We run same-day deliveries to farms and hill villages, where a van takes an hour for one small parcel. We want an electric cargo multirotor drone that leaves a parcel at the door without landing there.

1. Cargo: 5 kg, in cartons up to 340 x 220 x 270 mm, in a soft closed bag that stays with the customer.
2. Set the bag down from a hover, with at least 8 m between aircraft and ground, within 30 s. Nobody at the door touches the aircraft.
3. If the bag or anything holding it snags, the aircraft must not be pulled down, and must come free by itself.
4. The loss of any one motor or propeller, fully loaded, must not bring it down.
5. Take-off mass under 25 kg, cargo included; our permit ends there.
6. It stands and starts inside a circle of 2.4 m, propellers turning.
7. 15 minutes in the air fully loaded, with a fifth of the charge left.
8. After a failed delivery it lands with the bag aboard, at least 30 mm off the ground, at 2 g and drifting sideways (friction 0.5). In flight, nothing fixed to the aircraft may reach below the bag's top. Ten seconds to change from one state to the other.
9. One person takes it apart with hand tools into packages with no side over 900 mm. An arm must not fit where its propellers would turn the wrong way.
10. A hand stop on the aircraft cuts power to everything that moves, whatever the electronics do.
11. Outdoor use in dry weather.
12. 100 aircraft a year, at no more than 9,000 euros each for parts and assembly.

The maker is a small aircraft builder with a general machine shop, printers, sheet-metal and electronics benches. Its suppliers cast, mould, extrude, forge, sew and lay up composites.

**Design reasoning**

**What the aircraft has to lift**

I aim at 16 kg without cargo. Adding up the pieces gives nearer 18.1 kg, an estimate until the first one is weighed. I keep 0.3 kg for a contactor that the stop still needs, so I size for 18.4 + 5 = 23.4 kg, or 230 N. The load cases are full thrust on an arm, a 2 g landing with drift, and a snagged line.

**Eight rotors inside 2.4 m**

Four rotors are cheapest, but losing one takes away control. Eight rotors on eight arms survive that. In a 2.4 m circle, with 40 mm between discs, they could be 635 mm across on arms of 880 mm. That gives 2.5 m² of disc and the lowest hover power, but needs eight booms, joints and end fittings. The cost aim decides for four arms, each with one rotor above and one below.

The motors stand on a 1,400 mm diagonal and turn 28 inch propellers, so the tips lie within 2.11 m. A pair gives 120 N at full thrust, 480 N in all. With one rotor dead, its arm and the opposite one can each give about 60 N and the other two 120 N: 360 N against 230.

The motors drive directly: 0.095 N m per ampere x 24 A = 2.3 N m peak.

**Arms that must not ring with the rotors**

The rotors hover at 40 to 45 turns a second, and each arm carries about 1.1 kg at its end. Strength is easy, with about 12 MPa in the boom at full thrust against a yield of 276; sideways stiffness sets the tube. I use an octagonal section 48 wide and 50 high. Its side walls stand 23 mm from the middle. In a 30 mm wide tube they would stand at 14 mm, which costs a factor of (23/14)² = 2.7 in wall stiffness and brings the ringing down toward hover speed. With clamps and plates flexing too, I estimate 57 Hz.

The inner stubs are only cut to length, so they are bought carbon tube. The outer booms need 44 vent slots, a notch and holes, so they are 6061 profile. Two speed controllers lie in each boom on a tray that slides out with the motor end.

**Taking an arm off without mixing them up**

A slit 6061 band joins stub and boom. Full thrust bends the joint with 120 N x 0.339 m = 41 N m; the band, drawn up by two M3 screws, should hold about 65. Two knobs with steel studs pass through band and boom as safety pins. A key pin stands 3.5 mm left or right of the middle, and the booms are notched to suit, so an arm fits only where its rotors turn the right way.

**A flat centre, cut from sheet**

Two 2 mm plates of 7075 stand 54 mm apart, with the stubs clamped between them. Carbon plates would be lighter. Laser-cut aluminium is cheaper, and the mass limit allows it. Packs go on a deck above, autopilot and power board between the plates, winch and radios in a cradle below.

**Lowering the bag, and letting go**

A line on a passive descender would be cheaper, but can't bring back an undelivered bag. So a gear motor turns a drum with 10.8 m of 1 mm line. Bag, cargo and hook weigh about 5.7 kg: 56 N x 19.5 mm = 1.1 N m on the full drum, against 1.3 rated. At 320 rpm and a mean radius of 15.75 mm the line runs at 0.53 m/s, so 10 m take 19 s. A bought radio-controlled hook drops the bag.

A spring brake holds the load without power and slips at 2.7 N m. On a snag that is 138 N with the drum full and 225 N on the bare barrel, below the 250 N of spare thrust. A landing at 2 g, with 1 g sideways, pulls the line with 56 N x √(2² + 1²) = 125 N, and a brake set to 2.4 N m would slip at 123. The line's end is tucked in without a knot, so it runs off.

**Legs that vanish and still take a landing**

Fixed legs long enough to clear the bag would stand 420 mm below its top throughout the flight. So each leg swings 85 degrees, up between the rotor discs, where its struts pass the blade tips by over 60 mm.

In the drifting landing one leg sees 230 N x 0.101 m + 115 N x 0.57 m = 89 N m. A geared motor on the pivot would have to hold all of that. Instead a small motor turns an M8 screw, whose nut works a slotted cam 32 mm above the pivot. About 150 N on the nut gives 4.8 N m, against 1.2 to lift the leg. With a slope of about 3 degrees, the thread locks itself. Outward loads end on the screw's collar, inward ones with the nut against a solid block, so the small end bearing carries neither. At 400 rpm and 1.25 mm pitch, the nut's 59 mm take 7 s.

The cam is 7075 and its shaft 42CrMo4. Struts and skids are bought 20 mm carbon tube.

Each leg hangs from an outrigger of octagonal carbon tube, which runs out from the centre in one piece. The upper halves of its root clamps are bonded to it, so that it can't creep outward, and are changed with it. A band joint like an arm's would see 115 N x 0.66 m + 230 N x 0.215 m = 125 N m there, nearly twice what a band holds without play.

**Power, stop and leads**

Loaded hover should draw about 63 A at 44.4 V, or 2.8 kW. Two packs of 11 Ah hold 977 Wh; four fifths of that last 16.8 minutes. One pack would last about 10 minutes, even with 2.5 kg less to lift, so there are two.

A solid-state main switch conducts only while its enable loop is closed. A panel switch and a screwed plug lie in that loop in series, and opening either one cuts rotors, legs and winch. The autopilot has two feeds ahead of the switch. Supply and signal leads run inside the arms to a plug at each arm's joint. The pack leads are gripped under the upper plate, so that a tug doesn't reach their ends.

**Making a hundred a year**

No piece has a mould or die of its own, apart from the octagonal tubes and the foam liners. Plates are laser-cut, clamps and fittings milled from 6061, posts and drum turned, light panels routed from laminate. Tray, covers and grips are sintered nylon. One clamp half serves at the arms' roots and tips, another at outriggers and leg drives.

**Order of assembly and service**

Motors, arms, leg drives and winch are built and run on the bench. The lower plate takes clamp feet, boards and cradle; the stubs and outriggers are laid in, and the upper plate closes over them. Legs, arms, propellers, packs and bag follow. A leg's cam and shaft are reamed together and stay a marked pair. A propeller of the wrong hand would bolt on just as well, so each motor's bell has a pin that reaches through the loose hub and 5 mm into the propeller. It stands 9.6 mm from the axis for one hand and 11.4 for the other, and the propellers are bought with holes to suit. The motor and propeller check stays on the crew's list.

**Check against the brief**

1. Cargo: met. The bag is about 392 x 256 x 308 mm inside, and the winch lifts 5 kg.
2. Lowering: met by calculation, 10 m in 19 s.
3. Snag: the forces suit; slipping and run-off to be tested.
4. One rotor lost: 360 N against 230; control in yaw to be tested.
5. Mass: 23.4 kg by estimate, under 25 but above my own aim; to be weighed.
6. Circle: met, 2.11 m.
7. Endurance: 16.8 minutes on an estimated current; to be tested.
8. Landing: at rest the bag hangs 85 mm off the ground, and the cradle ends 29 mm above the bag's top: met. In a drifting landing a hard swing brings a corner lower. The line's end stands 513 mm above the ground, and the lowest corner hangs at most 474 mm below it, which leaves 39 mm on rigid legs. The 30 mm aren't shown until the flex of struts and outriggers is worked out: it may take 9. Legs 30 mm shorter would leave only 10. The brake slips at 138 N and so holds the steady 125 N on the line, but a full swing could make that about 150. This pull has to be worked out for the landing's real length, and the brake set higher, within what a snag allows, if it stays above 138. The stroke is 7 s: met by calculation. The 2 g landing, with the bag's swing, is to be tested; I estimate 408 MPa at the cam's slots, against a yield of 503, a thin margin.
9. Packages: met. The longest item is the centre, 782 mm across its diagonal and 2 x 374 = 748 mm across both outriggers. Each leg comes off with its drive when the four bolts of its two clamps are out, and is 710 mm long. Arms are keyed by hand of rotation.
10. Stop: missed. The series loop cuts rotors, legs and winch, unless the solid-state switch itself fails closed. A contactor able to break the full current must join the switch in the main lead, with its coil in the same loop. Its place and leads, the coil's supply and a sure hold under the shaking of flight have to be worked out. The loop doesn't cut the release hook's pin either, since the hook has its own cell. That cell needs a hand switch of its own: does the buyer accept that second stop? Panel switch and plug also lie behind the propellers, reached from the front through a 279 mm gap between turning discs. Before release they must move, or get a pull that reaches outside.
11. Dry weather: met. Open motors, vents and screws mean that it must not fly in rain.
12. Cost: not costed, so the 9,000 euros aren't shown; parts and assembly must first be priced for 100 a year. Four arms, aluminium plates, shared clamps and bought tube serve it.

The arms stay a weak spot. Full speed is 65 turns a second, so hard bursts pass through the arms' 57 Hz. With one rotor dead, most of the others run steadily at about 52, close to it. How hard the arms then shake has to be worked out before release, and clamps and plates stiffened if it is too much. The first aircraft gets a tap test, and its propellers must be kept balanced.

The contactor, the hook's switch and a stop within safe reach aren't in the model that follows. All three hold up its release, and so does the buyer's answer on the second stop.

design.py (build123d, millimetres) builds the pieces and their assembly, and ends with product, the parts list, where each made piece names the folder of its shop programs. Its other words: bodies: what moves as one, the first standing still; joins: how the copies of a body hold; joints: a tree, each at 0 in the pose drawn; stops: copies that meet at the end of a range; loops: pins that close a linkage; couples: gears, screws, belts and cables; cables: drawn only; order: each copy with the way it comes from, and how far; show: about six seconds of the product at work; carries: the load of its use; yearly: how many are made in a year; spec: the ratings, loads, sizes and flows of such a product; drives: what moves each axis; tools: tool points with their payload; balances: it walks, flies, swims or balances; tolerances: datums, sizes and fits that matter, by piece. Part 1 of 4:

FILE: design.py
"""Coaxial X8 delivery drone with retracting legs and a winch for its bag, in flight, nose toward -y."""
import functools
import math

from build123d import *


HUB_Z = 594.4  # the booms' middle plane above the floor; every other height counts from it
M3, M4 = 3.4, 4.5  # clearance holes
RING_FIT, JOURNAL_FIT, PIN_FIT = 0.01, 0.005, 0.02  # a seat is smaller than its ball bearing, a journal (k5) and a pressed pin larger
PITCH = {2: 0.4, 2.5: 0.45, 3: 0.5, 4: 0.7, 6: 0.75, 6.35: 0.706, 8: 1.25, 12: 1}

# Booms
BOOM_H, BOOM_R, BOOM_WALL = 50, 4, 2
BOOM_W, BOOM_BEVEL, BEVEL_WALL = 48, (17, 10), 1.4  # an arm is wide, to be stiff sideways
OUTRIGGER_W, OUTRIGGER_CUT = 30, 8
ARM_TUBE, SIDE_TUBE = (BOOM_W, *BOOM_BEVEL), (OUTRIGGER_W, OUTRIGGER_CUT, OUTRIGGER_CUT)
STUB_FROM, ARM_JOINT, BOOM_TO, MOTOR_X = 198, 361, 666, 700  # along an arm
ROOT_CLAMPS, TIP_CLAMP = (205, 270), 631
CLAMP_T, CLAMP_SLIT, HALF_GAP = 8, 0.3, 27
CLAMP_W, CLAMP_BOLT, CLAMP_HOLE, CLAMP_HOLE_AT = 61, 27, 6, (20.5, 22.5)  # an arm's clamp, with a lightening hole in each corner
SIDE_CLAMP_W, SIDE_CLAMP_BOLT = 46, 19
COUPLER_L, COUPLER_WALL, COUPLER_LAP, KNOB_AT = 50, 2, 23, 9  # the knob stands KNOB_AT past the joint
COUPLER_FIT, BOND, KNOB_WASHER, KNOB_STUD = 0.03, 0.15, 0.5, 6
COUPLER_PAD, COUPLER_LUG = (28, 16, 3.5), 7.5
COUPLER_SLIT, PINCH_PITCH, PINCH_OUT, PINCH_SEAT = 2, 14, 3.3, 7.5
INSERT_OUT, INSERT_LAP, SHOULDER, INSERT_BORE = 30, 22, 2, 36
INSERT_WALL, INSERT_LAND, INSERT_R, ARM_SOCKET = 1.2, 14, 4.2, (26, 22.4, 14)
KEY_PIN, KEY_AT, KEY_PROUD, KEY_NOTCH = (2.5, 6), (3, 3.5), 1.8, (5, 3)
VENT_FROM, VENT_PITCH, VENTS, VENT_W, VENT_L, VENT_Z = 452, 15.5, 11, 3, 16, 7.5
LAMP_FROM, LAMP_L, LAMP_PITCH, LAMP_HOLE = 506, 110, 20, 510
TRAY_FROM, TRAY_L, TRAY_T, TRAY_PLAY, TRAY_SCREW, ESC_FROM, ESC = 520, 90, 2, 0.3, 18.5, 548, (70, 9, 26)
ESC_FUSE, ESC_FUSE_AT = (18, 10, 6), (531, 7)

# Motor mounts
TIP_FROM, TIP_L, TIP_SCREW, TIP_SET = 646, 23, (652, 20.5), (659, 8)
TIP_W, TIP_CUT, TIP_THREAD = 58, (6, 16), 5.8  # the block's width and corners follow the boom
TIP_WINDOW = (26, 11)  # for the phase leads
MOTOR_PLATE_T, EAR_Y, WING_L, SPINE_W, SPINE_Z, SPINE_H, SPINE_TO = 3, 29.5, 14, 10, 11, 8, 12
WING_HOLE, WING_HOLE_Y = 6, 16
WING_SPOT, WING_SPOT_Z = 8, 19  # a level floor under the motor plate, on which the drill starts
LINK = (12, 44, 5)
MOTOR_Z = HALF_GAP + MOTOR_PLATE_T

# Motors: heights from the mounting face, outlines as (radius, height)
FOOT_CIRCLE, PROP_CIRCLE = 36, 20  # four M4 under the motor, four M3 in the propeller
PROP_PIN, PROP_PIN_SEAT, PROP_PIN_AT = (2, 20), 5, {1: 9.6, -1: -11.4}  # the bell's pin stands in one of two seats, by the hand of its propeller
MOTOR_BEARINGS = (4, 25)  # 6801
STATOR_Z, STATOR_H, SLOTS, POLES, MAGNET_Z, MAGNET_H = 18, 7, 36, 42, 17, 10
BASE_OUT = [(25.5, 0), (26, 0.5), (26, 18), (25, 18), (25, 25.5), (24.5, 26), (13, 26), (13, 29.5), (12.5, 30)]
MOTOR_SEAT = 21.02 / 2  # the outer rings are bonded with retaining compound, which holds them when the base is hot
BASE_IN = [(MOTOR_SEAT + 0.5, 0), (MOTOR_SEAT, 0.5), (MOTOR_SEAT, 9), (9.5, 9), (9.5, 25), (MOTOR_SEAT, 25), (MOTOR_SEAT, 29.5), (MOTOR_SEAT + 0.5, 30)]
BASE_POCKET, BASE_RIB, BASE_RIB_H = (13, 23.5), 8, 8
BELL_OUT = [(43.2, 9.5), (43.5, 9.8), (43.5, 33.5), (42.5, 34.5), (16, 39)]
BELL_IN = [(42.6, 9.5), (42.3, 9.8), (42.3, 27), (41, 27), (41, 31), (6.4, 31), (6, 31.4), (6, 38.6), (6.4, 39)]
BELL_WINDOWS, BELL_WINDOW, BELL_SPOKE = 6, (17, 40), 5
MOTOR_JOURNAL = 11.99 / 2  # g5: the inner rings slide, so that the wave spring preloads them and the bell comes off by hand
SHAFT_OUT = [(5.6, 0.4), (MOTOR_JOURNAL, 0.8), (MOTOR_JOURNAL, 2), (5.75, 2), (5.75, 3.1), (MOTOR_JOURNAL, 3.1), (MOTOR_JOURNAL, 31),
             (6.02, 31.5), (6.02, 39), (7.5, 39), (7.5, 40.6), (7.1, 41)]
SHAFT_IN = [(4.5, 0.4), (4.5, 41)]
SPACER_OUT, SPACER_IN = [(7.25, 0), (7.25, 1)], [(6.05, 0), (6.05, 1)]
SLEEVE = (14, 0.9, 15.9)  # between the inner rings, and 0.1 short, so that the preload passes through the balls
HUB_OUT = [(13.2, 39), (13.5, 39.3), (13.5, 48.7), (13.2, 49), (4.98, 49), (4.98, 53.5), (4.5, 54)]
HUB_IN = [(7.85, 39), (7.55, 39.3), (7.55, 41.3), (3, 41.3), (3, 54)]
PROP_Z, PROP_T = 49, 7
WASHER_OUT, WASHER_IN = [(14, 56), (14, 57.7), (13.2, 58.5)], [(3, 56), (3, 58.5)]
# 28 x 9.2 inch blade: radius, chord, leading edge ahead of the axis, its height, blade angle, thickness
BLADE = [(13, 16, 8, 0, 0, 5.5), (32, 24, 12, 1, 6, 5.5), (58, 40, 17, 3, 18, 5.5), (90, 62, 24, 4, 21, 5.5), (130, 68, 26, 4, 16, 5),
         (185, 60, 23, 4, 11, 4.5), (245, 47, 18, 4, 9, 3.5), (300, 34, 12, 4, 7, 2.6), (338, 21, 5, 4, 6, 1.8), (355.5, 8, -3, 4, 6, 1)]
ARM_ANGLES = (-135, -45, 45, 135)  # front left, front right, rear right, rear left
BLADE_ANGLES = (-71, 41, -41, 66, -88, 79, 108, 28)  # upper and lower rotor of each arm
SPINS = (1, -1, -1, 1, 1, -1, -1, 1)  # 1: anticlockwise from above

# Centre
PLATE_T, LOBE_R, LOBE_W, NOSE_Y, WAIST, SIDE_X, SIDE_W = 2, 277, 64, 164, (191, 95), 212, 52
TRUSS = [[(134, 38), (182, 38), (178, 84)], [(128, 48), (177, 100), (128, 108)]]
LOWER_WINDOWS = [((-22, 90), (26, 56)), ((14, 90), (22, 56)), ((-20, -84), (44, 48))]  # lightening, under the boards and the main switch
ROOT_HOLE, ROOT_HOLE_X = 30, 181  # lightening in the lower plate, along an arm
POST_AT, POST_D, SHORT_POST_H, POST_THREAD = (60, 162), 6, 26, 8
DECK, DECK_Y, DECK_POST, PAD_T = (196, 206, 3), 15, (56, 87), 4
PACK, PACK_X, STRAP_Y, STRAP_W = (62, 200, 93), 56, 55, 20
MAST_AT, MAST_L = (112, 140), 145
FOOT_OUT = [(3.2, -8), (4, -7.2), (4, -2), (3.2, -2), (3.2, 0), (10, 0), (10, 3), (5, 8), (5, 18)]
FOOT_IN = [(2, -8), (2, 6), (3.05, 6), (3.05, 18)]
SEAT_OUT, SEAT_IN = [(5, 0), (5, 8), (17, 13), (17, 15)], [(3.05, 0), (3.05, 9), (2, 9), (2, 15)]
PANEL, PANEL_Y, PANEL_FOOT, SWITCH_AT, PANEL_SCREW = (88, 48, 2), -161, 18, (23, 24), (34, 11)
CAMERA_AT, CAMERA_W, CAMERA_SCREW = (0, -147, -49), 19, 6
STATUS_AT, STATUS_LAMP = (52, -150), (16, 12)
SHUNT_AT = (222, -37)  # along and across the front right arm
PACK_LEAD_D, GRIP_Y, GRIP, GRIP_LEADS, GRIP_BOLTS = 6, -150, (8, 6.5), (-77, -86, -50, -68), (-95, -59, -41)
FUSE_AT, FUSE, FUSE_EAR, FUSE_STUD, FUSE_LEAD_Z = (40, -100), (22, 50, 22), (30, 4), 15, (7, 15)
MAIN_SWITCH_AT, MAIN_SWITCH = (-20, -92), (50, 36, 20)
POWER_BOARD, POWER_HOLE, BOARD_LIFT, PACK_PAD, PACK_HOLE = (116, 2), 50, 5, (16, -44), 5.2
AVIONICS_TRAY, TRAY_POST, AUTOPILOT, DAMPER, DAMPER_AT = (170, 56, 2), (78, 20), (84, 44, 16), (14, 4), (32, 13)
PORTS, PORT_PITCH, PORT_ROW, REGULATOR_X = 6, 13, 3.2, 60
DRIVE_BOARD, DRIVE_HOLES, WINCH_BOARD_AT, WINCH_STRIP = (46, 30, 1.6), (38, 22), (-22, 94), 12
PLATE_Z = HALF_GAP + PLATE_T
DECK_Z = PLATE_Z + SHORT_POST_H
PACK_Z = DECK_Z + DECK[2] + PAD_T
TRAY_Z = SHORT_POST_H - HALF_GAP

# Outriggers and leg drives, as on the right side
OUTRIGGER_FROM, OUTRIGGER_TO, SIDE_CLAMPS, DRIVE_CLAMPS = 143, 374, (150, 205), (308, 361)
LEG_SOCKET, LEG_SOCKET_AT = (10, 13, 16), (190, 31)
PIVOT, PIVOT_D, LEG_RISE, LEG_SWING = (364, -91), 12, 7, 85
CROSS_PIN, CAM_CROSS_Y, BUSH_SEAT = (5, 20), 5, 15
CHEEK_Y, CHEEK_T = 23, 4
CHEEK = [(303, -27), (367, -27), (369, -54), (403, -65), (403, -85), (381, -89), (373, -104), (355, -104), (345, -90), (303, -90)]
BOX, BOX_DEPTH, BOX_WALL, BOX_SCREWS = [(303, -27), (367, -27), (367, -74), (303, -89)], 51, 2, [(357, -67), (313, -81)]
LEG_BOARD_AT = (334, -47)
SCREW_RISE, CAM_LEAN, CAM_L, CAM_TIP, CAM_FORK, CAM_Y, CAM_T, CAM_PIN = 32, 47, 53, 8.5, 9, 10.3, 6, 5
BLOCK_T, MOTOR_BLOCK_Z, MOTOR_WEB, GEAR_PILOT = 10, -80, 4.5, (12.1, 2.2)
END_BLOCK_T, END_BLOCK_Z = 8, (-49, -67.5, -84.5)
MOTOR_BLOCK_SCREWS, BRIDGE_SCREW, END_BLOCK_SCREWS, BRIDGE_WEB = (-43, -73), -42, (-72, -80), 8
NUT_L, NUT_W, NUT_RIB, GUIDE_DROP, GUIDE_D, GUIDE_PLAY, NUT_TOP, PIN_SEAT = 12, 20, 10, 15, 5, 0.05, 17, 5
LEAD_FROM, LEAD_SET, LEAD_BORE = 313.1, 4.5, 8
LEAD_SEAT, LEAD_JOURNAL, LEAD_RING = 13 - RING_FIT, (5 + JOURNAL_FIT) / 2, 4  # for a 695 bearing
LEAD_OUT = [(5.4, 0), (5.75, 0.35), (5.75, 9.5), (3.15, 9.5), (3.15, 12), (4, 12.85), (4, 81.1), (3.2, 81.9), (LEAD_JOURNAL, 81.9), (LEAD_JOURNAL, 86), (2.2, 86.3)]
LIMIT_BOARD, LIMIT_X, LIMIT_HOLE, LIMIT_PADS, LIMIT_LEAD_Z, LIMIT_BUSH = (80, 19, 1.6), 355, 5.5, -34, -40, (10, 8.4)
BUSH_OUT = [(9, -1), (9, 0), (7.52, 0), (7.52, 3.6), (7.2, 4)]
BUSH_IN = [(6.3, -1), (6.02, -0.7), (6.02, 3.7), (6.3, 4)]  # the bore closes to 12 as the bush is pressed in
CROSS_SEAT = CROSS_PIN[0] - PIN_FIT  # the pins are tight in the hubs; the cam's two are tight in the shaft too, the sockets' a push fit
SCREW_Z = PIVOT[1] + SCREW_RISE
NUT_X = PIVOT[0] - SCREW_RISE * math.tan(math.radians(CAM_LEAN))
NUT_TRAVEL = PIVOT[0] + SCREW_RISE * math.tan(math.radians(LEG_SWING - CAM_LEAN)) - NUT_X
END_BLOCK_X = round(NUT_X + NUT_TRAVEL + NUT_L / 2, 1)  # with the leg down, the nut stands against the end block
GEAR_FACE, LEG_MOTOR_L = DRIVE_CLAMPS[0] + BLOCK_T / 2 - MOTOR_WEB, 62

# Legs, from the pivot along the struts
TUBE_D, TUBE_WALL, STRUT_Y, STRUT_DROP, TOE_IN, LEG_L, SKID_L = 20, 1, 63, 20, 1, 580, 585
SOCKET_D, SOCKET_TO, KNUCKLE_R, KNUCKLE_W, TEE_L, TEE_FLOOR = 25, 30, 10, 16, 48, 14
SOCKET_FLOOR, SOCKET_SLIT = -7, 32
LUG_W, LUG_DROP, LUG_BOLT, SLIT = 14, 22, 17, 3
LEVER_L, LEVER_W, LEVER_BOSS, LEVER_T = 27, 13, 7, 4  # short enough to turn all round, past the pivot shaft
PIVOT_L = 2 * STRUT_Y + KNUCKLE_W
STRUT_L = LEG_L - TEE_FLOOR - SOCKET_FLOOR
SOCKET_BOLT, TEE_BOLT = 20, -38

# Cradle
RAIL_X, RAIL_Z, RAIL_D, RAIL_Y = 77.5, -55, 12, (-152, 226)
RAIL_CLAMP, RAIL_CLAMP_FOOT, RAIL_SCREW, PINCH_Z, FRAME_SCREW_Z = (18, 8), 17, 5, -11.5, 12
FRAME_Y, FRAME_T, FRAME_W, FRAME_Z, WINDOW_W, WINDOW_Z = (-130, 70, 213), 2, 294, (-38, -225), 200, -87
ROD_X, ROD_Z, ROD_SLOPE, ROD_L, ROD_BRACKET_T, ROD_EAR = 159, -95, 9, 372, 8, (133, 18)
BUFFER, BUFFER_AT, BUFFER_SCREW = (14, 18, 6), (108, -199), 4.5
AERIAL_X, AERIAL_Z, AERIAL_SCREWS = 167, -44, (124, 139)
RADIO_AT, RECEIVER_AT, VIDEO_AT, DIPOLE, DIPOLES = (104, -98), (-104, -98), (66, -140), (60, 9, 1), ((-112, -175, 90), (-62, -210, 0))

# Winch, from the drum's axis
WINCH_AT, WINCH_T, WINCH_CHEEK, WINCH_FLOOR, WINCH_FLANGE, WINCH_Y, WINCH_CLAMPS = (0, 24, -112), 2, 40, -38, 90, (-44, 36), (-36, 28)
DRUM_OUT = [(24.5, -10), (25, -9.5), (25, -7.5), (24.5, -7), (12, -7), (12, 7), (24.5, 7), (25, 7.5), (25, 9.5), (24.5, 10), (11, 10), (11, 37.5), (10.5, 38)]
DRUM_SEAT, DRUM_JOURNAL = (16 - RING_FIT) / 2, (8 + JOURNAL_FIT) / 2  # for a 688 bearing
DRUM_IN = [(DRUM_SEAT + 0.4, -10), (DRUM_SEAT, -9.6), (DRUM_SEAT, -5), (7, -5), (7, 22), (4.02, 22), (4.02, 37.6), (4.4, 38)]
DRUM_SET, LINE_D, LINE_OUT, LINE_TUCK, LINE_FULL, WINCH_WINDOW = 32, 1, 10000, 14, 19.5, (68, 30)
AXLE_OUT = [(14.5, -45), (15, -44.5), (15, -42), (6, -42), (6, -38), (5, -37), (5, -10), (DRUM_JOURNAL, -10), (DRUM_JOURNAL, -5.4), (3.6, -5)]
AXLE_SCREW = 10.5
FAIRLEAD_OUT = [(8, -5), (9, -4), (9, -2), (3.2, -2), (3.2, 0), (4, 0.8), (4, 4.7), (3.2, 5.5)]
FAIRLEAD_IN = [(3.5, -5), (1.5, -3), (1.5, 4.7), (2.3, 5.5)]
GEARBOX_HOLES = [(y, z) for y in (-35, 13) for z in (-15, 15)]
GEARBOX, WINCH_CAN = (58, 40, 40), (38, 57, 84)
GUARD_R, GUARD_T, GUARD_SCREW, HOME_X = DRUM_OUT[1][0] + 0.4, 1.6, 30.5, -19
LINE_Y = (DRUM_OUT[4][0] + LINE_FULL) / 2  # the line's radius falls from 19 to 12.5 as it runs out; the mean is taken
WINCH_TOP = 2 * RAIL_Z + PLATE_Z - WINCH_AT[2]

# Release hook and bag, from the hook's pin
HOOK_Z, BAG_TURN, BAG_SWING = -162, 19, (-5, -3, 0)  # the line ends at HOOK_Z
HOOK_D, HOOK_FOOT, HOOK_TOP, HOOK_EYE, HOOK_SLOT, HOOK_PIN, HOOK_TRAVEL = 40, -6, 30, 34, (6, 10), (5, 14), 10.5
HANGER_T, HANGER_SEAT, HANGER_SLOT, HANGER_RIM, HANGER_EYE = 3, -16, (29, 5), 5, 5.6
BAG, BAG_TOP, BAG_R, CLOTH, LINER, STIFFENER = (265, 400, 318), -58, 12, 0.5, 4, 1
SLING_Y, WEBBING, SLING_SAG, ZIP_H, BAND_DROP, PIPING = 65, (25, 1.5), 23, 16, 36, 4
SPREADER_D, BUCKLE, BUCKLE_X, BUCKLE_GRIP = 8, (56, 31, 8), -80, 6
BAG_FLOOR = BAG_TOP - BAG[2]

UP, DOWN, RIGHT, LEFT, BACK, FRONT = Rot(0, 0, 0), Rot(180, 0, 0), Rot(0, 90, 0), Rot(0, -90, 0), Rot(-90, 0, 0), Rot(90, 0, 0)
LOW = (Align.CENTER, Align.CENTER, Align.MIN)
HIGH = (Align.CENTER, Align.CENTER, Align.MAX)
BOTH = (-1, 1)


def corners(x, y):
    return [(i * x, j * y) for i in BOTH for j in BOTH]


def turned_by(angle, x, y):
    c, s = math.cos(math.radians(angle)), math.sin(math.radians(angle))
    return x * c - y * s, x * s + y * c


def half_section(outside, inside=None):
    """What a turned piece is revolved from."""
    with BuildSketch(Plane.XZ) as section:
        with BuildLine():
            Polyline(*outside, *(inside or [(0, outside[0][1]), (0, outside[-1][1])])[::-1], close=True)
        make_face()
    return section.sketch


def octagon(width, height, cut, radius):
    with BuildSketch() as section:
        Rectangle(width, height)
        chamfer(section.vertices(), cut)
        fillet(section.vertices(), radius)
    return section.sketch


def hexagon(flats):
    with BuildSketch() as section:
        RegularPolygon(flats / 2, 6, major_radius=False)
    return section.sketch


def boom_outline(tube, grow=0.0, more=0.0, radius=None):
    """The outline of an arm's or an outrigger's tube, grown all round, and on its bevels by so much more."""
    width, across, down = tube
    slope, y, z = math.atan2(down, across), width / 2 + grow, BOOM_H / 2 + grow
    top = width / 2 - across + grow * math.tan(slope / 2) + more / math.sin(slope)
    side = BOOM_H / 2 - down + grow * math.tan(math.pi / 4 - slope / 2) + more / math.cos(slope)
    half = [(top, -z), (y, -side), (y, side), (top, z)]
    return rounded_polygon(half + [(-a, -b) for a, b in half], radius or BOOM_R + grow)


def boom_section(tube, grow=0.0, more=0.0):
    """That outline across x."""
    return Plane.YZ * boom_outline(tube, grow, more)


def rounded_polygon(points, radius):
    with BuildSketch() as outline:
        with BuildLine():
            Polyline(*points, close=True)
        make_face()
        fillet(outline.vertices(), radius)
    return outline.sketch if outline.sketch.face().normal_at().Z > 0 else Sketch([-outline.sketch.face()])


def ring_windows(count, inner, outer, spoke, radius, angle=0):
    with BuildSketch() as windows:
        Circle(outer)
        Circle(inner, mode=Mode.SUBTRACT)
        with PolarLocations(outer, count, angle):
            Rectangle(2 * outer, spoke, mode=Mode.SUBTRACT)
        fillet(windows.vertices(), radius)
    return windows.sketch


def drill(d, depth, *places):
    """Holes from each place down its -z."""
    with Locations(*places):
        Cylinder(d / 2, depth, align=HIGH, mode=Mode.SUBTRACT)


def tap(d, depth, *places):
    """Blind threads, drilled three pitches deeper."""
    drill(d, depth, *places)
    drill(d - PITCH[d], depth + 3 * PITCH[d], *places)


def lead_in(d, size, *places):
    with Locations(*places):
        Cone(d / 2, d / 2 + size, size, align=HIGH, mode=Mode.SUBTRACT)


def strip(path, radii, t):
    """The edge view, in the xz plane, of a strip whose middle follows the path."""
    with BuildSketch(Plane.XZ) as section:
        with BuildLine():
            sides = []
            for side in BOTH:
                runs = [(Vector(b) - Vector(a)).normalized() for a, b in zip(path, path[1:])]
                shifts = [Vector(-r.Y, r.X) * side * t / 2 for r in runs]
                here = start = Vector(path[0]) + shifts[0]
                for k, radius in enumerate(radii):
                    angle = math.radians(runs[k].get_angle(runs[k + 1]))
                    back = (radius + t / 2) * math.tan(angle / 2)
                    enter, leave = Vector(path[k + 1]) - runs[k] * back + shifts[k], Vector(path[k + 1]) + runs[k + 1] * back + shifts[k + 1]
                    Line(here, enter)
                    TangentArc(enter, leave, tangent=runs[k])
                    here = leave
                Line(here, Vector(path[-1]) + shifts[-1])
                sides.append((start, Vector(path[-1]) + shifts[-1]))
            Line(sides[0][0], sides[1][0])
            Line(sides[0][1], sides[1][1])
        make_face()
    return section.sketch


# ---------------------------------------------------------------- centre

def centre_outline():
    """Both centre plates: four lobes for the arms, two for the outriggers, and trussed sides."""
    near, far = turned_by(45, LOBE_R, -LOBE_W / 2), turned_by(45, LOBE_R, LOBE_W / 2)
    with BuildSketch() as plate:
        with BuildLine() as rim:
            Polyline((SIDE_X, 0), (SIDE_X, SIDE_W / 2), (SIDE_X - 15, SIDE_W / 2 + 12))
            ThreePointArc((SIDE_X - 15, SIDE_W / 2 + 12), WAIST, near)
            Line(near, far)
            mirror(about=Plane.YZ)
            ThreePointArc(far, (0, NOSE_Y), (-far[0], far[1]))
            mirror(about=Plane.XZ)
        make_face()
        fillet([v for v in plate.vertices() if abs(v.Y) > 1], 3)
        for i, j in corners(1, 1):
            for window in TRUSS:
                add(rounded_polygon([(i * x, j * y) for x, y in window], 4), mode=Mode.SUBTRACT)
        with Locations(*corners(106, 60)):  # lightening and cable ways
            RectangleRounded(28, 90, 8, mode=Mode.SUBTRACT)
        with PolarLocations(sum(ROOT_CLAMPS) / 2, 4, 45):
            RectangleRounded(44, 22, 8, mode=Mode.SUBTRACT)
        with PolarLocations(sum(SIDE_CLAMPS) / 2, 2):
            RectangleRounded(36, 22, 8, mode=Mode.SUBTRACT)
        with Locations(*[turned_by(a, x, y * CLAMP_BOLT) for a in ARM_ANGLES for x in ROOT_CLAMPS for y in BOTH],
                       *[p for x in SIDE_CLAMPS for p in corners(x, SIDE_CLAMP_BOLT)], *corners(*POST_AT)):
            Circle(M3 / 2, mode=Mode.SUBTRACT)
    return plate.sketch


RAIL_CLAMP_Y = [y + (FRAME_T + RAIL_CLAMP[1]) / 2 for y in FRAME_Y]
POWER_HOLES = [turned_by(a, POWER_HOLE, 0) for a in (0, 90, 180, 270)]
WINCH_BOARD_HOLES = [(WINCH_BOARD_AT[0] + x, WINCH_BOARD_AT[1] + y) for x, y in corners(DRIVE_HOLES[0] / 2, DRIVE_HOLES[1] / 2)]
HANGER_HOLES = [(i * RAIL_X + j * RAIL_SCREW, y) for y in RAIL_CLAMP_Y[:2] for i, j in corners(1, 1)]
PANEL_HOLES = [(i * PANEL_SCREW[0], PANEL_Y + PANEL_SCREW[1]) for i in BOTH]
CAMERA_HOLES = [(i * CAMERA_SCREW, CAMERA_AT[1]) for i in BOTH]
GRIP_HOLES = [(x, GRIP_Y) for x in GRIP_BOLTS]
FUSE_HOLES = [(FUSE_AT[0], FUSE_AT[1] + i * FUSE_EAR[0]) for i in BOTH] + [(MAIN_SWITCH_AT[0] + i * FUSE_EAR[0], MAIN_SWITCH_AT[1]) for i in BOTH]
DECK_HOLES = [(x, DECK_Y + y) for x, y in corners(*DECK_POST)]


def make_lower_plate():
    with BuildPart() as plate:
        with BuildSketch():
            add(centre_outline())
            with Locations((-17, -126)):
                RectangleRounded(86, 20, 8, mode=Mode.SUBTRACT)
            with Locations((72, -90), (-72, -90), (-68, 101)):
                RectangleRounded(24, 40, 8, mode=Mode.SUBTRACT)
            Circle(POWER_HOLE - 10, mode=Mode.SUBTRACT)
            with Locations(*corners(63, 44)):
                RectangleRounded(42, 28, 8, mode=Mode.SUBTRACT)
            with PolarLocations(ROOT_HOLE_X, 4, 45):
                Circle(ROOT_HOLE / 2, mode=Mode.SUBTRACT)
            for at, size in LOWER_WINDOWS:
                with Locations(at):
                    RectangleRounded(*size, 8, mode=Mode.SUBTRACT)
            with Locations((0, 138)):
                RectangleRounded(150, 26, 10, mode=Mode.SUBTRACT)
            with Locations(turned_by(-45, *SHUNT_AT)):
                Circle(6.1, mode=Mode.SUBTRACT)  # M12 panel socket
            with Locations(*POWER_HOLES, *WINCH_BOARD_HOLES, *HANGER_HOLES, *PANEL_HOLES, *CAMERA_HOLES, *FUSE_HOLES, *corners(*TRAY_POST)):
                Circle(M3 / 2, mode=Mode.SUBTRACT)
        extrude(amount=PLATE_T)
    return plate.part


def make_upper_plate():
    with BuildPart() as plate:
        with BuildSketch():
            add(centre_outline())
            with Locations((0, DECK_Y)):  # hatch over the autopilot
                add(octagon(164, 152, 24, 8), mode=Mode.SUBTRACT)
            with Locations((0, -113)):
                RectangleRounded(150, 56, 12, mode=Mode.SUBTRACT)
            with Locations((0, 130)):
                RectangleRounded(150, 32, 12, mode=Mode.SUBTRACT)
            with Locations(*DECK_HOLES, *GRIP_HOLES):
                Circle(M3 / 2, mode=Mode.SUBTRACT)
            with Locations(MAST_AT):
                Circle(4.1, mode=Mode.SUBTRACT)
        extrude(amount=PLATE_T)
    return plate.part


def post_outline(height):
    r = POST_D / 2
    return [(r - 0.3, 0), (r, 0.3), (r, height - 0.3), (r - 0.3, height)]


def make_post(height=2 * HALF_GAP):
    with BuildPart() as post:
        revolve(half_section(post_outline(height)), Axis.Z)
        tap(3, POST_THREAD, Pos(0, 0, height), DOWN)
    return post.part


def make_short_post():
    return make_post(SHORT_POST_H)


def make_battery_deck():
    with BuildPart() as deck:
        with BuildSketch():
            RectangleRounded(*DECK[:2], 10)
            with Locations(*[p for i in BOTH for p in corners(PACK_X + i * (PACK[0] / 2 + 1), STRAP_Y)]):
                SlotOverall(STRAP_W + 5, 4, rotation=90, mode=Mode.SUBTRACT)
            with Locations((0, 0)):
                RectangleRounded(28, 160, 10, mode=Mode.SUBTRACT)
            with Locations((PACK_X, 0), (-PACK_X, 0)):
                RectangleRounded(30, 130, 10, mode=Mode.SUBTRACT)
            with Locations(*corners(*DECK_POST)):
                Circle(M3 / 2, mode=Mode.SUBTRACT)
        extrude(amount=DECK[2])
    return deck.part


def make_grip_pad():
    with BuildPart() as pad:
        with BuildSketch():
            RectangleRounded(PACK[0] - 10, 2 * DECK_POST[1] - 12, 5)
            RectangleRounded(30, 130, 10, mode=Mode.SUBTRACT)
        extrude(amount=PAD_T)
    return pad.part


def make_avionics_tray():
    with BuildPart() as tray:
        with BuildSketch():
            RectangleRounded(*AVIONICS_TRAY[:2], 6)
            with Locations(*corners(*TRAY_POST)):
                Circle(M3 / 2, mode=Mode.SUBTRACT)
        extrude(amount=AVIONICS_TRAY[2])
    return tray.part


def make_damper():
    with BuildPart() as pad:
        with BuildSketch():
            RectangleRounded(DAMPER[0], DAMPER[0], 2)
        extrude(amount=DAMPER[1])
    return pad.part


def make_cord_grip():
    """One half; the two squeeze the pack leads by 0.4."""
    width, height = GRIP
    with BuildPart() as grip:
        with BuildSketch():
            with Locations(((GRIP_BOLTS[0] + GRIP_BOLTS[-1]) / 2, 0)):
                SlotCenterToCenter(GRIP_BOLTS[-1] - GRIP_BOLTS[0], width)
        extrude(amount=height)
        drill(PACK_LEAD_D - 0.4, width, *[Pos(x, width / 2, 0) * BACK for x in GRIP_LEADS])
        drill(M3, height, *[Pos(x, 0, height) for x in GRIP_BOLTS])
    return grip.part


PANEL_PATH = [(PANEL[2] / 2, PANEL[1]), (PANEL[2] / 2, PANEL[2] / 2), (PANEL_FOOT, PANEL[2] / 2)]


def make_switch_panel():
    """Its face is the plane x = 0."""
    with BuildPart() as panel:
        extrude(strip(PANEL_PATH, [PANEL[2]], PANEL[2]), PANEL[0] / 2, both=True)
        drill(6.3, PANEL[2], *[Pos(0, i * SWITCH_AT[0], SWITCH_AT[1]) * LEFT for i in BOTH])
        drill(M3, PANEL[2], *[Pos(y - PANEL_Y, x, PANEL[2]) for x, y in PANEL_HOLES + CAMERA_HOLES])
    return panel.part


def make_camera_bracket():
    top = -PLATE_Z - CAMERA_AT[2]
    with BuildPart() as bracket:
        with BuildSketch(Plane.YZ):
            Circle(9)
            Rectangle(18, top, align=(Align.CENTER, Align.MIN))
        extrude(amount=CAMERA_W / 2 + 3.5, both=True)
        Box(CAMERA_W + 0.1, 20, CAMERA_W + 1, mode=Mode.SUBTRACT)
        drill(2.4, 30, Pos(15, 0, 0) * RIGHT)
        drill(2.3, top, *[Pos(i * CAMERA_SCREW, 0, top) for i in BOTH])
    return bracket.part


def make_mast_foot():
    with BuildPart() as foot:
        revolve(half_section(FOOT_OUT, FOOT_IN), Axis.Z)
    return foot.part


def make_antenna_seat():
    with BuildPart() as seat:
        revolve(half_section(SEAT_OUT, SEAT_IN), Axis.Z)
    return seat.part


def round_tube(d, wall, length):
    with BuildPart() as tube:
        with BuildSketch():
            Circle(d / 2)
            Circle(d / 2 - wall, mode=Mode.SUBTRACT)
        extrude(amount=length)
    return tube.part


def make_mast():
    return round_tube(6, 1, MAST_L)


def bare_board(outline, holes, d, thickness):
    with BuildPart() as board:
        with BuildSketch():
            add(outline)
            with Locations(*holes):
                Circle(d / 2, mode=Mode.SUBTRACT)
        extrude(amount=thickness)
    return board.part


def make_power_board():
    with BuildSketch() as outline:
        RegularPolygon(POWER_BOARD[0] / 2, 8, major_radius=False, rotation=22.5)
        with Locations(*[(i * PACK_PAD[0], PACK_PAD[1]) for i in BOTH]):
            Circle(PACK_HOLE / 2, mode=Mode.SUBTRACT)
    return bare_board(outline.sketch, POWER_HOLES, 3.2, POWER_BOARD[1])


def make_drive_board():
    return bare_board(Rectangle(*DRIVE_BOARD[:2]), corners(DRIVE_HOLES[0] / 2, DRIVE_HOLES[1] / 2), 3.2, DRIVE_BOARD[2])


def make_winch_board():
    """The drive board, with a strip for the brake and the home switch."""
    length, width, thickness = DRIVE_BOARD
    return bare_board(Pos(0, WINCH_STRIP / 2) * Rectangle(length, width + WINCH_STRIP), corners(DRIVE_HOLES[0] / 2, DRIVE_HOLES[1] / 2), 3.2, thickness)


LIMIT_HOLES = [(DRIVE_CLAMPS[1] - LIMIT_X, i * LIMIT_HOLE) for i in BOTH]


def make_limit_board():
    return bare_board(Rectangle(*LIMIT_BOARD[:2]), LIMIT_HOLES, 2.7, LIMIT_BOARD[2])


# ---------------------------------------------------------------- booms

def clamp_half(tube, width):
    """The two halves stand 0.6 apart, so that the bolts squeeze the boom."""
    with BuildPart() as clamp:
        with BuildSketch(Plane.YZ) as face:
            with Locations((0, CLAMP_SLIT)):
                Rectangle(width, HALF_GAP - CLAMP_SLIT, align=(Align.CENTER, Align.MIN))
            chamfer(face.vertices().group_by(Axis.Y)[-1], 1)
        extrude(amount=CLAMP_T / 2, both=True)
        extrude(boom_section(tube), CLAMP_T, both=True, mode=Mode.SUBTRACT)
        if tube == ARM_TUBE:
            drill(CLAMP_HOLE, CLAMP_T, *[Pos(CLAMP_T / 2, i * CLAMP_HOLE_AT[0], CLAMP_HOLE_AT[1]) * RIGHT for i in BOTH])
    return clamp.part


def make_boom_clamp(tube=ARM_TUBE, width=CLAMP_W, bolt=CLAMP_BOLT):
    with BuildPart() as clamp:
        add(clamp_half(tube, width))
        drill(M3, HALF_GAP, *[Pos(0, i * bolt, HALF_GAP) for i in BOTH])
    return clamp.part


def make_side_clamp():
    return make_boom_clamp(SIDE_TUBE, SIDE_CLAMP_W, SIDE_CLAMP_BOLT)


def make_clamp_foot(tube=ARM_TUBE, width=CLAMP_W, bolt=CLAMP_BOLT):
    """The lower half at an arm's root: screwed to the lower plate first, it takes the root bolts."""
    with BuildPart() as foot:
        add(clamp_half(tube, width))
        tap(3, POST_THREAD, *[place for i in BOTH for place in (Pos(0, i * bolt, HALF_GAP), Pos(0, i * bolt, CLAMP_SLIT) * DOWN)])
    return foot.part


def make_side_clamp_foot():
    return make_clamp_foot(SIDE_TUBE, SIDE_CLAMP_W, SIDE_CLAMP_BOLT)


def make_stub(tube=ARM_TUBE, length=ARM_JOINT - SHOULDER - STUB_FROM, bevel_wall=BOOM_WALL):
    with BuildPart() as stub:
        extrude(boom_section(tube), length)
        extrude(boom_section(tube, -BOOM_WALL, BOOM_WALL - bevel_wall), length, mode=Mode.SUBTRACT)
    return stub.part


def make_outrigger():
    """In one piece from the centre to the leg's drive."""
    return make_stub(SIDE_TUBE, OUTRIGGER_TO - OUTRIGGER_FROM)


def make_boom(hand=1):
    """The notch in its top takes the insert's key pin, on the side that hand gives."""
    with BuildPart() as boom:
        add(make_stub(ARM_TUBE, BOOM_TO - ARM_JOINT, BEVEL_WALL))
        drill(M4, BOOM_H, Pos(KNOB_AT, 0, BOOM_H / 2))
        with BuildSketch():
            with Locations((0, hand * KEY_AT[1])):
                SlotOverall(2 * KEY_NOTCH[0], KEY_NOTCH[1])
        extrude(amount=BOOM_H, mode=Mode.SUBTRACT)
        with BuildSketch(Plane.XZ):  # chevron vents beside the speed controllers
            for i in BOTH:
                with Locations(*[(VENT_FROM - ARM_JOINT + k * VENT_PITCH, i * VENT_Z) for k in range(VENTS)]):
                    SlotOverall(VENT_L, VENT_W, rotation=45 * i)
        extrude(amount=BOOM_W, both=True, mode=Mode.SUBTRACT)
        drill(4, 2 * BOOM_WALL, Pos(LAMP_HOLE - ARM_JOINT, 0, -BOOM_H / 2) * DOWN)  # lamp lead
    return boom.part


def make_counter_boom():
    """For the two arms whose rotors turn the other way."""
    return make_boom(-1)


COUPLER_MIDDLE = COUPLER_L / 2 - COUPLER_LAP
PINCH_HOLES = [(COUPLER_MIDDLE + i * PINCH_PITCH / 2, BOOM_W / 2 + COUPLER_WALL + PINCH_OUT) for i in BOTH]


def coupler_band(tube=ARM_TUBE):
    """The band before it is drilled and slit. Opposite its lug stands a pad."""
    length, height, pad = COUPLER_PAD
    side = tube[0] / 2 + COUPLER_WALL
    with BuildPart() as band:
        extrude(Pos(-COUPLER_LAP, 0, 0) * boom_section(tube, COUPLER_WALL), COUPLER_L)
        with BuildSketch(Plane.YZ.offset(COUPLER_MIDDLE)) as middle:
            add(boom_outline(tube, COUPLER_WALL))
            plain = middle.vertices()
            Rectangle(side + COUPLER_LUG, height, align=(Align.MIN, Align.CENTER))
            Rectangle(side + pad, height, align=(Align.MAX, Align.CENTER))
            fillet([v for v in middle.vertices() if abs(v.X) < side + 0.01 and min(v.distance(p) for p in plain) > 0.01], 3.2)
        extrude(amount=length / 2, both=True)
        extrude(boom_section(tube, COUPLER_FIT), COUPLER_L, both=True, mode=Mode.SUBTRACT)
        chamfer([e for k in (0, -1) for e in band.faces().sort_by(Axis.X)[k].inner_wires()[0].edges()], 0.5)
    return band.part


def make_coupler(tube=ARM_TUBE, holes=PINCH_HOLES):
    """Slit band over the joint, which lies at x = 0. Two screws in its lug draw it tight round stub and boom, on all eight faces."""
    height = COUPLER_PAD[1]
    with BuildPart() as coupler:
        add(coupler_band(tube))
        drill(M4, 2 * BOOM_H, Pos(KNOB_AT, 0, BOOM_H))
        with Locations((0, tube[0] / 2 + COUPLER_WALL, 0)):
            Box(2 * COUPLER_L, tube[0], COUPLER_SLIT, mode=Mode.SUBTRACT)
        drill(6, height, *[Pos(x, y, PINCH_SEAT + height) for x, y in holes])
        drill(M3, PINCH_SEAT, *[Pos(x, y, PINCH_SEAT) for x, y in holes])
        drill(3, height, *[Pos(x, y, 0) for x, y in holes])
    return coupler.part


INSERT_TOP = BOOM_H / 2 - BOOM_WALL - BOND
ARM_SOCKET_Y = BOOM_W / 2 - BOOM_WALL - BOND - INSERT_WALL - 0.1 - ARM_SOCKET[0] / 2  # it is bonded to one side of the insert's bore


def insert_blank(tube, out):
    """Bonded into the stub up to its shoulder. It guides the boom on, and takes the knobs and, in one of two seats, the key pin."""
    with BuildPart() as insert:
        extrude(Pos(out, 0, 0) * boom_section(tube, -BOOM_WALL - BOND), -out - SHOULDER - INSERT_LAP)
        chamfer([e for k in (0, -1) for e in insert.faces().sort_by(Axis.X)[k].edges()], 0.5)
        extrude(boom_section(tube, -0.4), -SHOULDER)
        drill(4, BOOM_H, Pos(KNOB_AT, 0, BOOM_H / 2))
        drill(KEY_PIN[0] - PIN_FIT, INSERT_TOP, *[Pos(KEY_AT[0], i * KEY_AT[1], INSERT_TOP) for i in BOTH])
    return insert.part


def make_boom_insert():
    """Its bore follows the outside, but for a land above and below, which holds the threads and the key pin."""
    bore = boom_outline(ARM_TUBE, -BOOM_WALL - BOND - INSERT_WALL, radius=INSERT_R)
    with BuildPart() as insert:
        add(insert_blank(ARM_TUBE, INSERT_OUT))
        extrude(Plane.YZ.offset(INSERT_LAND) * bore, INSERT_OUT, mode=Mode.SUBTRACT)
        extrude(Plane.YZ.offset(-SHOULDER) * bore, -INSERT_LAP, mode=Mode.SUBTRACT)
        with BuildSketch(Plane.YZ) as between:
            add(bore)
            Rectangle(BOOM_W, INSERT_BORE, mode=Mode.INTERSECT)
            fillet([v for k in (0, -1) for v in between.vertices().group_by(Axis.Y)[k]], INSERT_R)
        extrude(amount=INSERT_LAND, both=True, mode=Mode.SUBTRACT)
    return insert.part


KNOB_OUT = [(3.7, 0), (4, 0.3), (4, 3), (8.5, 3), (9, 3.5), (9, 7.5), (8.5, 8)]


def make_lock_knob():
    """A steel stud is bonded into it, which passes through coupler and boom as a safety pin."""
    with BuildPart() as knob:
        revolve(half_section(KNOB_OUT), Axis.Z)
        drill(4, KNOB_OUT[-1][1], DOWN)
    return knob.part


def make_controller_tray():
    """Screwed to the tip block at x = 0, it slides out of the boom with both speed controllers."""
    length, top = BOOM_TO - TRAY_FROM, BOOM_H / 2 - BOOM_WALL - TRAY_PLAY
    with BuildPart() as tray:
        with BuildSketch(Plane.XZ):
            Rectangle(length, 2 * top, align=(Align.MAX, Align.CENTER))
            RectangleRounded(2 * (length - TRAY_L), 2 * (TRAY_SCREW - 3.7), 8, mode=Mode.SUBTRACT)
        extrude(amount=TRAY_T / 2, both=True)
        with Locations(*[(5 - length, 0, i * (top - 1)) for i in BOTH]):  # shoes that run in the boom's corners
            Box(10, 14.8, 2)
        with Locations(*[Pos(0, 0, i * TRAY_SCREW) * LEFT for i in BOTH]):
            Cylinder(3.4, 12, align=LOW)
        drill(2.3, 9, *[Pos(0, 0, i * TRAY_SCREW) * RIGHT for i in BOTH])
    return tray.part


# ---------------------------------------------------------------- motor mounts, from the motor's axis

FOOT_HOLES = corners(*turned_by(45, FOOT_CIRCLE / 2, 0))
PROP_HOLES = corners(*turned_by(45, PROP_CIRCLE / 2, 0))
TIP_END = TIP_FROM + TIP_L - MOTOR_X


def make_tip_block():
    top, side = TIP_W / 2 - TIP_CUT[0], HALF_GAP - TIP_CUT[1]
    half = [(top, -HALF_GAP), (TIP_W / 2, -side), (TIP_W / 2, side), (top, HALF_GAP)]
    with BuildPart() as block:
        extrude(Plane.YZ.offset(TIP_END) * rounded_polygon(half + [(-y, -z) for y, z in half], 1), -TIP_L)
        extrude(Pos(BOOM_TO - MOTOR_X, 0, 0) * boom_section(ARM_TUBE, BOND), -TIP_L, mode=Mode.SUBTRACT)
        chamfer(block.faces().sort_by(Axis.X)[0].inner_wires()[0].edges(), 0.5)
        with BuildSketch(Plane.YZ.offset(TIP_END)):
            RectangleRounded(*TIP_WINDOW, 3.5)
        extrude(amount=-TIP_L, mode=Mode.SUBTRACT)
        drill(M3, TIP_L, *[Pos(TIP_END, 0, i * z) * RIGHT for i in BOTH for z in (SPINE_Z, TRAY_SCREW)])
        tap(3, TIP_THREAD, *[flip * Pos(TIP_SCREW[0] - MOTOR_X, i * TIP_SCREW[1], HALF_GAP) for flip in (UP, DOWN) for i in BOTH])
        drill(3, TIP_W, *[Pos(TIP_SET[0] - MOTOR_X, TIP_W / 2, i * TIP_SET[1]) * BACK for i in BOTH])
    return block.part


def make_motor_plate():
    root, neck = TIP_CLAMP - MOTOR_X - 6, TIP_END - 6
    half = [(root, CLAMP_BOLT + 5), (root + 9, CLAMP_BOLT + 5), (neck, TIP_W / 2 - TIP_CUT[0]), (neck + 10, 19), (-16, 19), (-WING_L / 2, 26), (-WING_L / 2, EAR_Y + 5),
            (WING_L / 2, EAR_Y + 5), (WING_L / 2, 26), (24, 12)]
    with BuildPart() as plate:
        with BuildSketch():
            add(rounded_polygon(half + [(x, -y) for x, y in half[::-1]], 3))
            Circle(10.5, mode=Mode.SUBTRACT)
            with Locations(((root + neck) / 2 + 3, 0)):
                RectangleRounded(24, 30, 5, mode=Mode.SUBTRACT)
            with Locations(*FOOT_HOLES):
                Circle(M4 / 2, mode=Mode.SUBTRACT)
            with Locations(*[p for i in BOTH for p in ((0, i * EAR_Y), (TIP_CLAMP - MOTOR_X, i * CLAMP_BOLT), (TIP_SCREW[0] - MOTOR_X, i * TIP_SCREW[1]))]):
                Circle(M3 / 2, mode=Mode.SUBTRACT)
        extrude(amount=MOTOR_PLATE_T)
    return plate.part

def make_motor_bracket():
    """A spine along the arm, and two wings that splay up to the motor plate's ears."""
    low, high = SPINE_Z - SPINE_H / 2, SPINE_Z + SPINE_H / 2
    half = [(SPINE_W / 2 + 1, low), (EAR_Y + 4.5, HALF_GAP - 5), (EAR_Y + 4.5, HALF_GAP), (EAR_Y - 4.5, HALF_GAP), (SPINE_W / 2, high)]
    with BuildPart() as bracket:
        with BuildSketch(Plane.YZ) as wings:
            Polygon(*half, *[(-y, z) for y, z in half[::-1]], align=None)
            fillet([v for v in wings.vertices() if abs(v.Y - high) < 0.01], 6)
        extrude(amount=WING_L / 2, both=True)
        with BuildSketch(Plane.YZ.offset(TIP_END)):
            with Locations((0, SPINE_Z)):
                RectangleRounded(SPINE_W, SPINE_H, 1.5)
        extrude(amount=SPINE_TO - TIP_END)
        tap(3, 9, Pos(TIP_END, 0, SPINE_Z) * LEFT, Pos(SPINE_TO, 0, SPINE_Z) * RIGHT)
        drill(3, HALF_GAP, *[Pos(0, i * EAR_Y, HALF_GAP) for i in BOTH])
        drill(WING_SPOT, HALF_GAP - WING_SPOT_Z, *[Pos(0, i * WING_HOLE_Y, HALF_GAP) for i in BOTH])
        drill(WING_HOLE, HALF_GAP, *[Pos(0, i * WING_HOLE_Y, HALF_GAP) for i in BOTH])
    return bracket.part


def make_tie_link():
    with BuildPart() as link:
        with BuildSketch():
            SlotOverall(LINK[1], LINK[0])
            SlotOverall(12, 5, mode=Mode.SUBTRACT)
            with Locations((SPINE_Z, 0), (-SPINE_Z, 0)):
                Circle(M3 / 2, mode=Mode.SUBTRACT)
        extrude(amount=LINK[2])
    return link.part


# ---------------------------------------------------------------- motors

def make_motor_base():
    with BuildPart() as base:
        revolve(half_section(BASE_OUT, BASE_IN), Axis.Z)
        with BuildSketch(Plane.XY.offset(BASE_RIB_H)):
            Circle(BASE_POCKET[1])
            Circle(BASE_POCKET[0], mode=Mode.SUBTRACT)
        extrude(amount=BASE_OUT[-1][1], mode=Mode.SUBTRACT)
        extrude(ring_windows(4, *BASE_POCKET, BASE_RIB, 3.5, 45), BASE_RIB_H, mode=Mode.SUBTRACT)
        drill(4, BASE_RIB_H, *[Pos(x, y, BASE_RIB_H) for x, y in FOOT_HOLES])
    return base.part


def make_bell():
    top = BELL_OUT[-1][1]
    with BuildPart() as bell:
        revolve(half_section(BELL_OUT, BELL_IN), Axis.Z)
        extrude(ring_windows(BELL_WINDOWS, *BELL_WINDOW, BELL_SPOKE, 4), top, mode=Mode.SUBTRACT)
        drill(3, top, *[Pos(x, y, top) for x, y in PROP_HOLES])
        drill(PROP_PIN[0] - PIN_FIT, PROP_PIN_SEAT, *[Pos(0, y, top) for y in PROP_PIN_AT.values()])
    return bell.part


def make_motor_shaft():
    with BuildPart() as shaft:
        revolve(half_section(SHAFT_OUT, SHAFT_IN), Axis.Z)
    return shaft.part


def make_bearing_spacer():
    with BuildPart() as spacer:
        revolve(half_section(SPACER_OUT, SPACER_IN), Axis.Z)
    return spacer.part


def make_bearing_sleeve():
    return round_tube(*SLEEVE)


def make_propeller_hub():
    with BuildPart() as hub:
        revolve(half_section(HUB_OUT, HUB_IN), Axis.Z)
        drill(M3, PROP_Z, *[Pos(x, y, PROP_Z) for x, y in PROP_HOLES])
        drill(PROP_PIN[0] + 0.2, PROP_Z, *[Pos(0, y, PROP_Z) for y in PROP_PIN_AT.values()])
    return hub.part


def make_propeller_washer():
    with BuildPart() as washer:
        revolve(half_section(WASHER_OUT, WASHER_IN), Axis.Z)
        drill(M3, PROP_T, *[Pos(x, y, WASHER_OUT[-1][1]) for x, y in PROP_HOLES])
    return washer.part


def make_stator_core():
    with BuildPart() as core:
        with BuildSketch(Plane.XY.offset(STATOR_Z)):
            Circle(39)
            Circle(37.8, mode=Mode.SUBTRACT)
            with PolarLocations(38.4, SLOTS, 180 / SLOTS):
                Rectangle(3, 1.6, mode=Mode.SUBTRACT)
            with PolarLocations(32.5, SLOTS):
                Rectangle(11.6, 2)
            Circle(27)
            Circle(25.03, mode=Mode.SUBTRACT)
        extrude(amount=STATOR_H)
    return core.part


def make_stator_winding():
    with BuildPart() as winding:
        with Locations((0, 0, STATOR_Z + STATOR_H / 2)):
            with PolarLocations(33, SLOTS):
                Box(8, 4.7, STATOR_H + 5)
                Box(8, 2, STATOR_H, mode=Mode.SUBTRACT)
        with BuildSketch(Plane.XY.offset(STATOR_Z - 2.5)):  # the wires from coil to coil
            Circle(30)
            Circle(28, mode=Mode.SUBTRACT)
        extrude(amount=2)
    return winding.part


def make_magnet_ring():
    with BuildPart() as ring:
        with BuildSketch(Plane.XY.offset(MAGNET_Z)):
            Circle(42.27)
            Circle(41, mode=Mode.SUBTRACT)
            with PolarLocations(40.4, POLES):
                Rectangle(1.8, 4.8)
        extrude(amount=MAGNET_H)
    return ring.part


def aerofoil(radius, chord, ahead, height, angle, thick, spin):
    def point(s, lift):
        y, z = turned_by(angle, -s * chord, lift + 0.14 * chord * s * (1 - s) * (angle > 0))
        return radius, spin * (ahead + y), height + z
    shape = [(1, 0.07), (0.75, 0.26), (0.5, 0.43), (0.28, 0.5), (0.1, 0.38), (0.025, 0.2)]
    points = [point(s, t * thick) for s, t in shape] + [point(0, 0)] + [point(s, -t * thick) for s, t in shape[::-1]]
    return Wire([Edge.make_spline([Vector(p) for p in points], parameters=list(range(len(points)))), Edge.make_line(points[-1], points[0])])


def make_propeller(spin):
    blade = Solid.make_loft([aerofoil(*row, spin) for row in BLADE])
    with BuildPart() as propeller:
        Cylinder(16, PROP_T)
        with PolarLocations(0, 2):
            add(blade)
        drill(10, PROP_T, Pos(0, 0, PROP_T / 2))
        drill(3.2, PROP_T, *[Pos(x, y, PROP_T / 2) for x, y in PROP_HOLES])
        drill(PROP_PIN[0] + 0.2, PROP_T, *[Pos(0, i * PROP_PIN_AT[spin], PROP_T / 2) for i in BOTH])  # two, for balance and for upper and lower motors
    return propeller.part


# ---------------------------------------------------------------- leg drives

GEAR_HOLES = corners(*turned_by(45, 8.5, 0))
LEG_BOARD_HOLES = [(LEG_BOARD_AT[0] + x, LEG_BOARD_AT[1] + z) for x, z in corners(DRIVE_HOLES[0] / 2, DRIVE_HOLES[1] / 2)]
CHEEK_SCREWS = [*[(DRIVE_CLAMPS[0], z) for z in MOTOR_BLOCK_SCREWS], (DRIVE_CLAMPS[1], BRIDGE_SCREW),
                *[(END_BLOCK_X + END_BLOCK_T / 2, z) for z in END_BLOCK_SCREWS]]


def side_places(x, heights):
    return [Pos(x, i * CHEEK_Y, z) * way for z in heights for i, way in ((1, BACK), (-1, FRONT))]


def make_leg_cheek():
    with BuildPart() as cheek:
        with BuildSketch():
            add(rounded_polygon(CHEEK, 3))
            with Locations(*CHEEK_SCREWS):
                Circle(M3 / 2, mode=Mode.SUBTRACT)
            with Locations(*BOX_SCREWS, *LEG_BOARD_HOLES):
                Circle(1.5, mode=Mode.SUBTRACT)
            with Locations(PIVOT):
                Circle(BUSH_SEAT / 2, mode=Mode.SUBTRACT)
        extrude(amount=CHEEK_T)
    return cheek.part


def make_motor_block():
    """The lead screw's collar bears on its web, which so takes a landing load that would fold the leg up."""
    x = BLOCK_T / 2
    with BuildPart() as block:
        with BuildSketch(Plane.YZ):
            with Locations((0, (MOTOR_BLOCK_Z - HALF_GAP) / 2)):
                RectangleRounded(2 * CHEEK_Y, -HALF_GAP - MOTOR_BLOCK_Z, 1)
        extrude(amount=x, both=True)
        drill(22.5, BLOCK_T - MOTOR_WEB, Pos(-x, 0, SCREW_Z) * LEFT)
        drill(*GEAR_PILOT, Pos(x - MOTOR_WEB, 0, SCREW_Z) * LEFT)  # pilot of the 22 mm gearbox
        drill(5, BLOCK_T, Pos(x, 0, SCREW_Z) * RIGHT)
        drill(2.9, BLOCK_T, *[Pos(x, y, SCREW_Z + z) * RIGHT for y, z in GEAR_HOLES])
        drill(GUIDE_D + PIN_FIT, BLOCK_T, Pos(x, 0, SCREW_Z - GUIDE_DROP) * RIGHT)
        drill(LIMIT_BUSH[0], BLOCK_T, Pos(x, 0, LIMIT_LEAD_Z) * RIGHT)  # passes the plug of the limit board's lead
        lead_in(22.5, 0.5, Pos(-x, 0, SCREW_Z) * LEFT)
        tap(3, 8, *[Pos(0, i * SIDE_CLAMP_BOLT, -HALF_GAP) for i in BOTH], *side_places(0, MOTOR_BLOCK_SCREWS))
    return block.part


def make_bridge():
    with BuildPart() as bridge:
        with BuildSketch(Plane.YZ):
            with Locations((0, -HALF_GAP)):
                Rectangle(2 * CHEEK_Y, -HALF_GAP - BRIDGE_SCREW + 5, align=(Align.CENTER, Align.MAX))
            with Locations((0, -HALF_GAP - BRIDGE_WEB)):
                RectangleRounded(2 * (CAM_Y + CAM_T) + 1.4, 30, 3.5, align=(Align.CENTER, Align.MAX), mode=Mode.SUBTRACT)
        extrude(amount=BLOCK_T / 2, both=True)
        tap(3, 8, *[Pos(0, i * SIDE_CLAMP_BOLT, -HALF_GAP) for i in BOTH])
        drill(3, CHEEK_Y, *side_places(0, [BRIDGE_SCREW]))
        drill(2.5, BRIDGE_WEB, *[Pos(0, i * LIMIT_HOLE, -HALF_GAP) for i in BOTH])
    return bridge.part
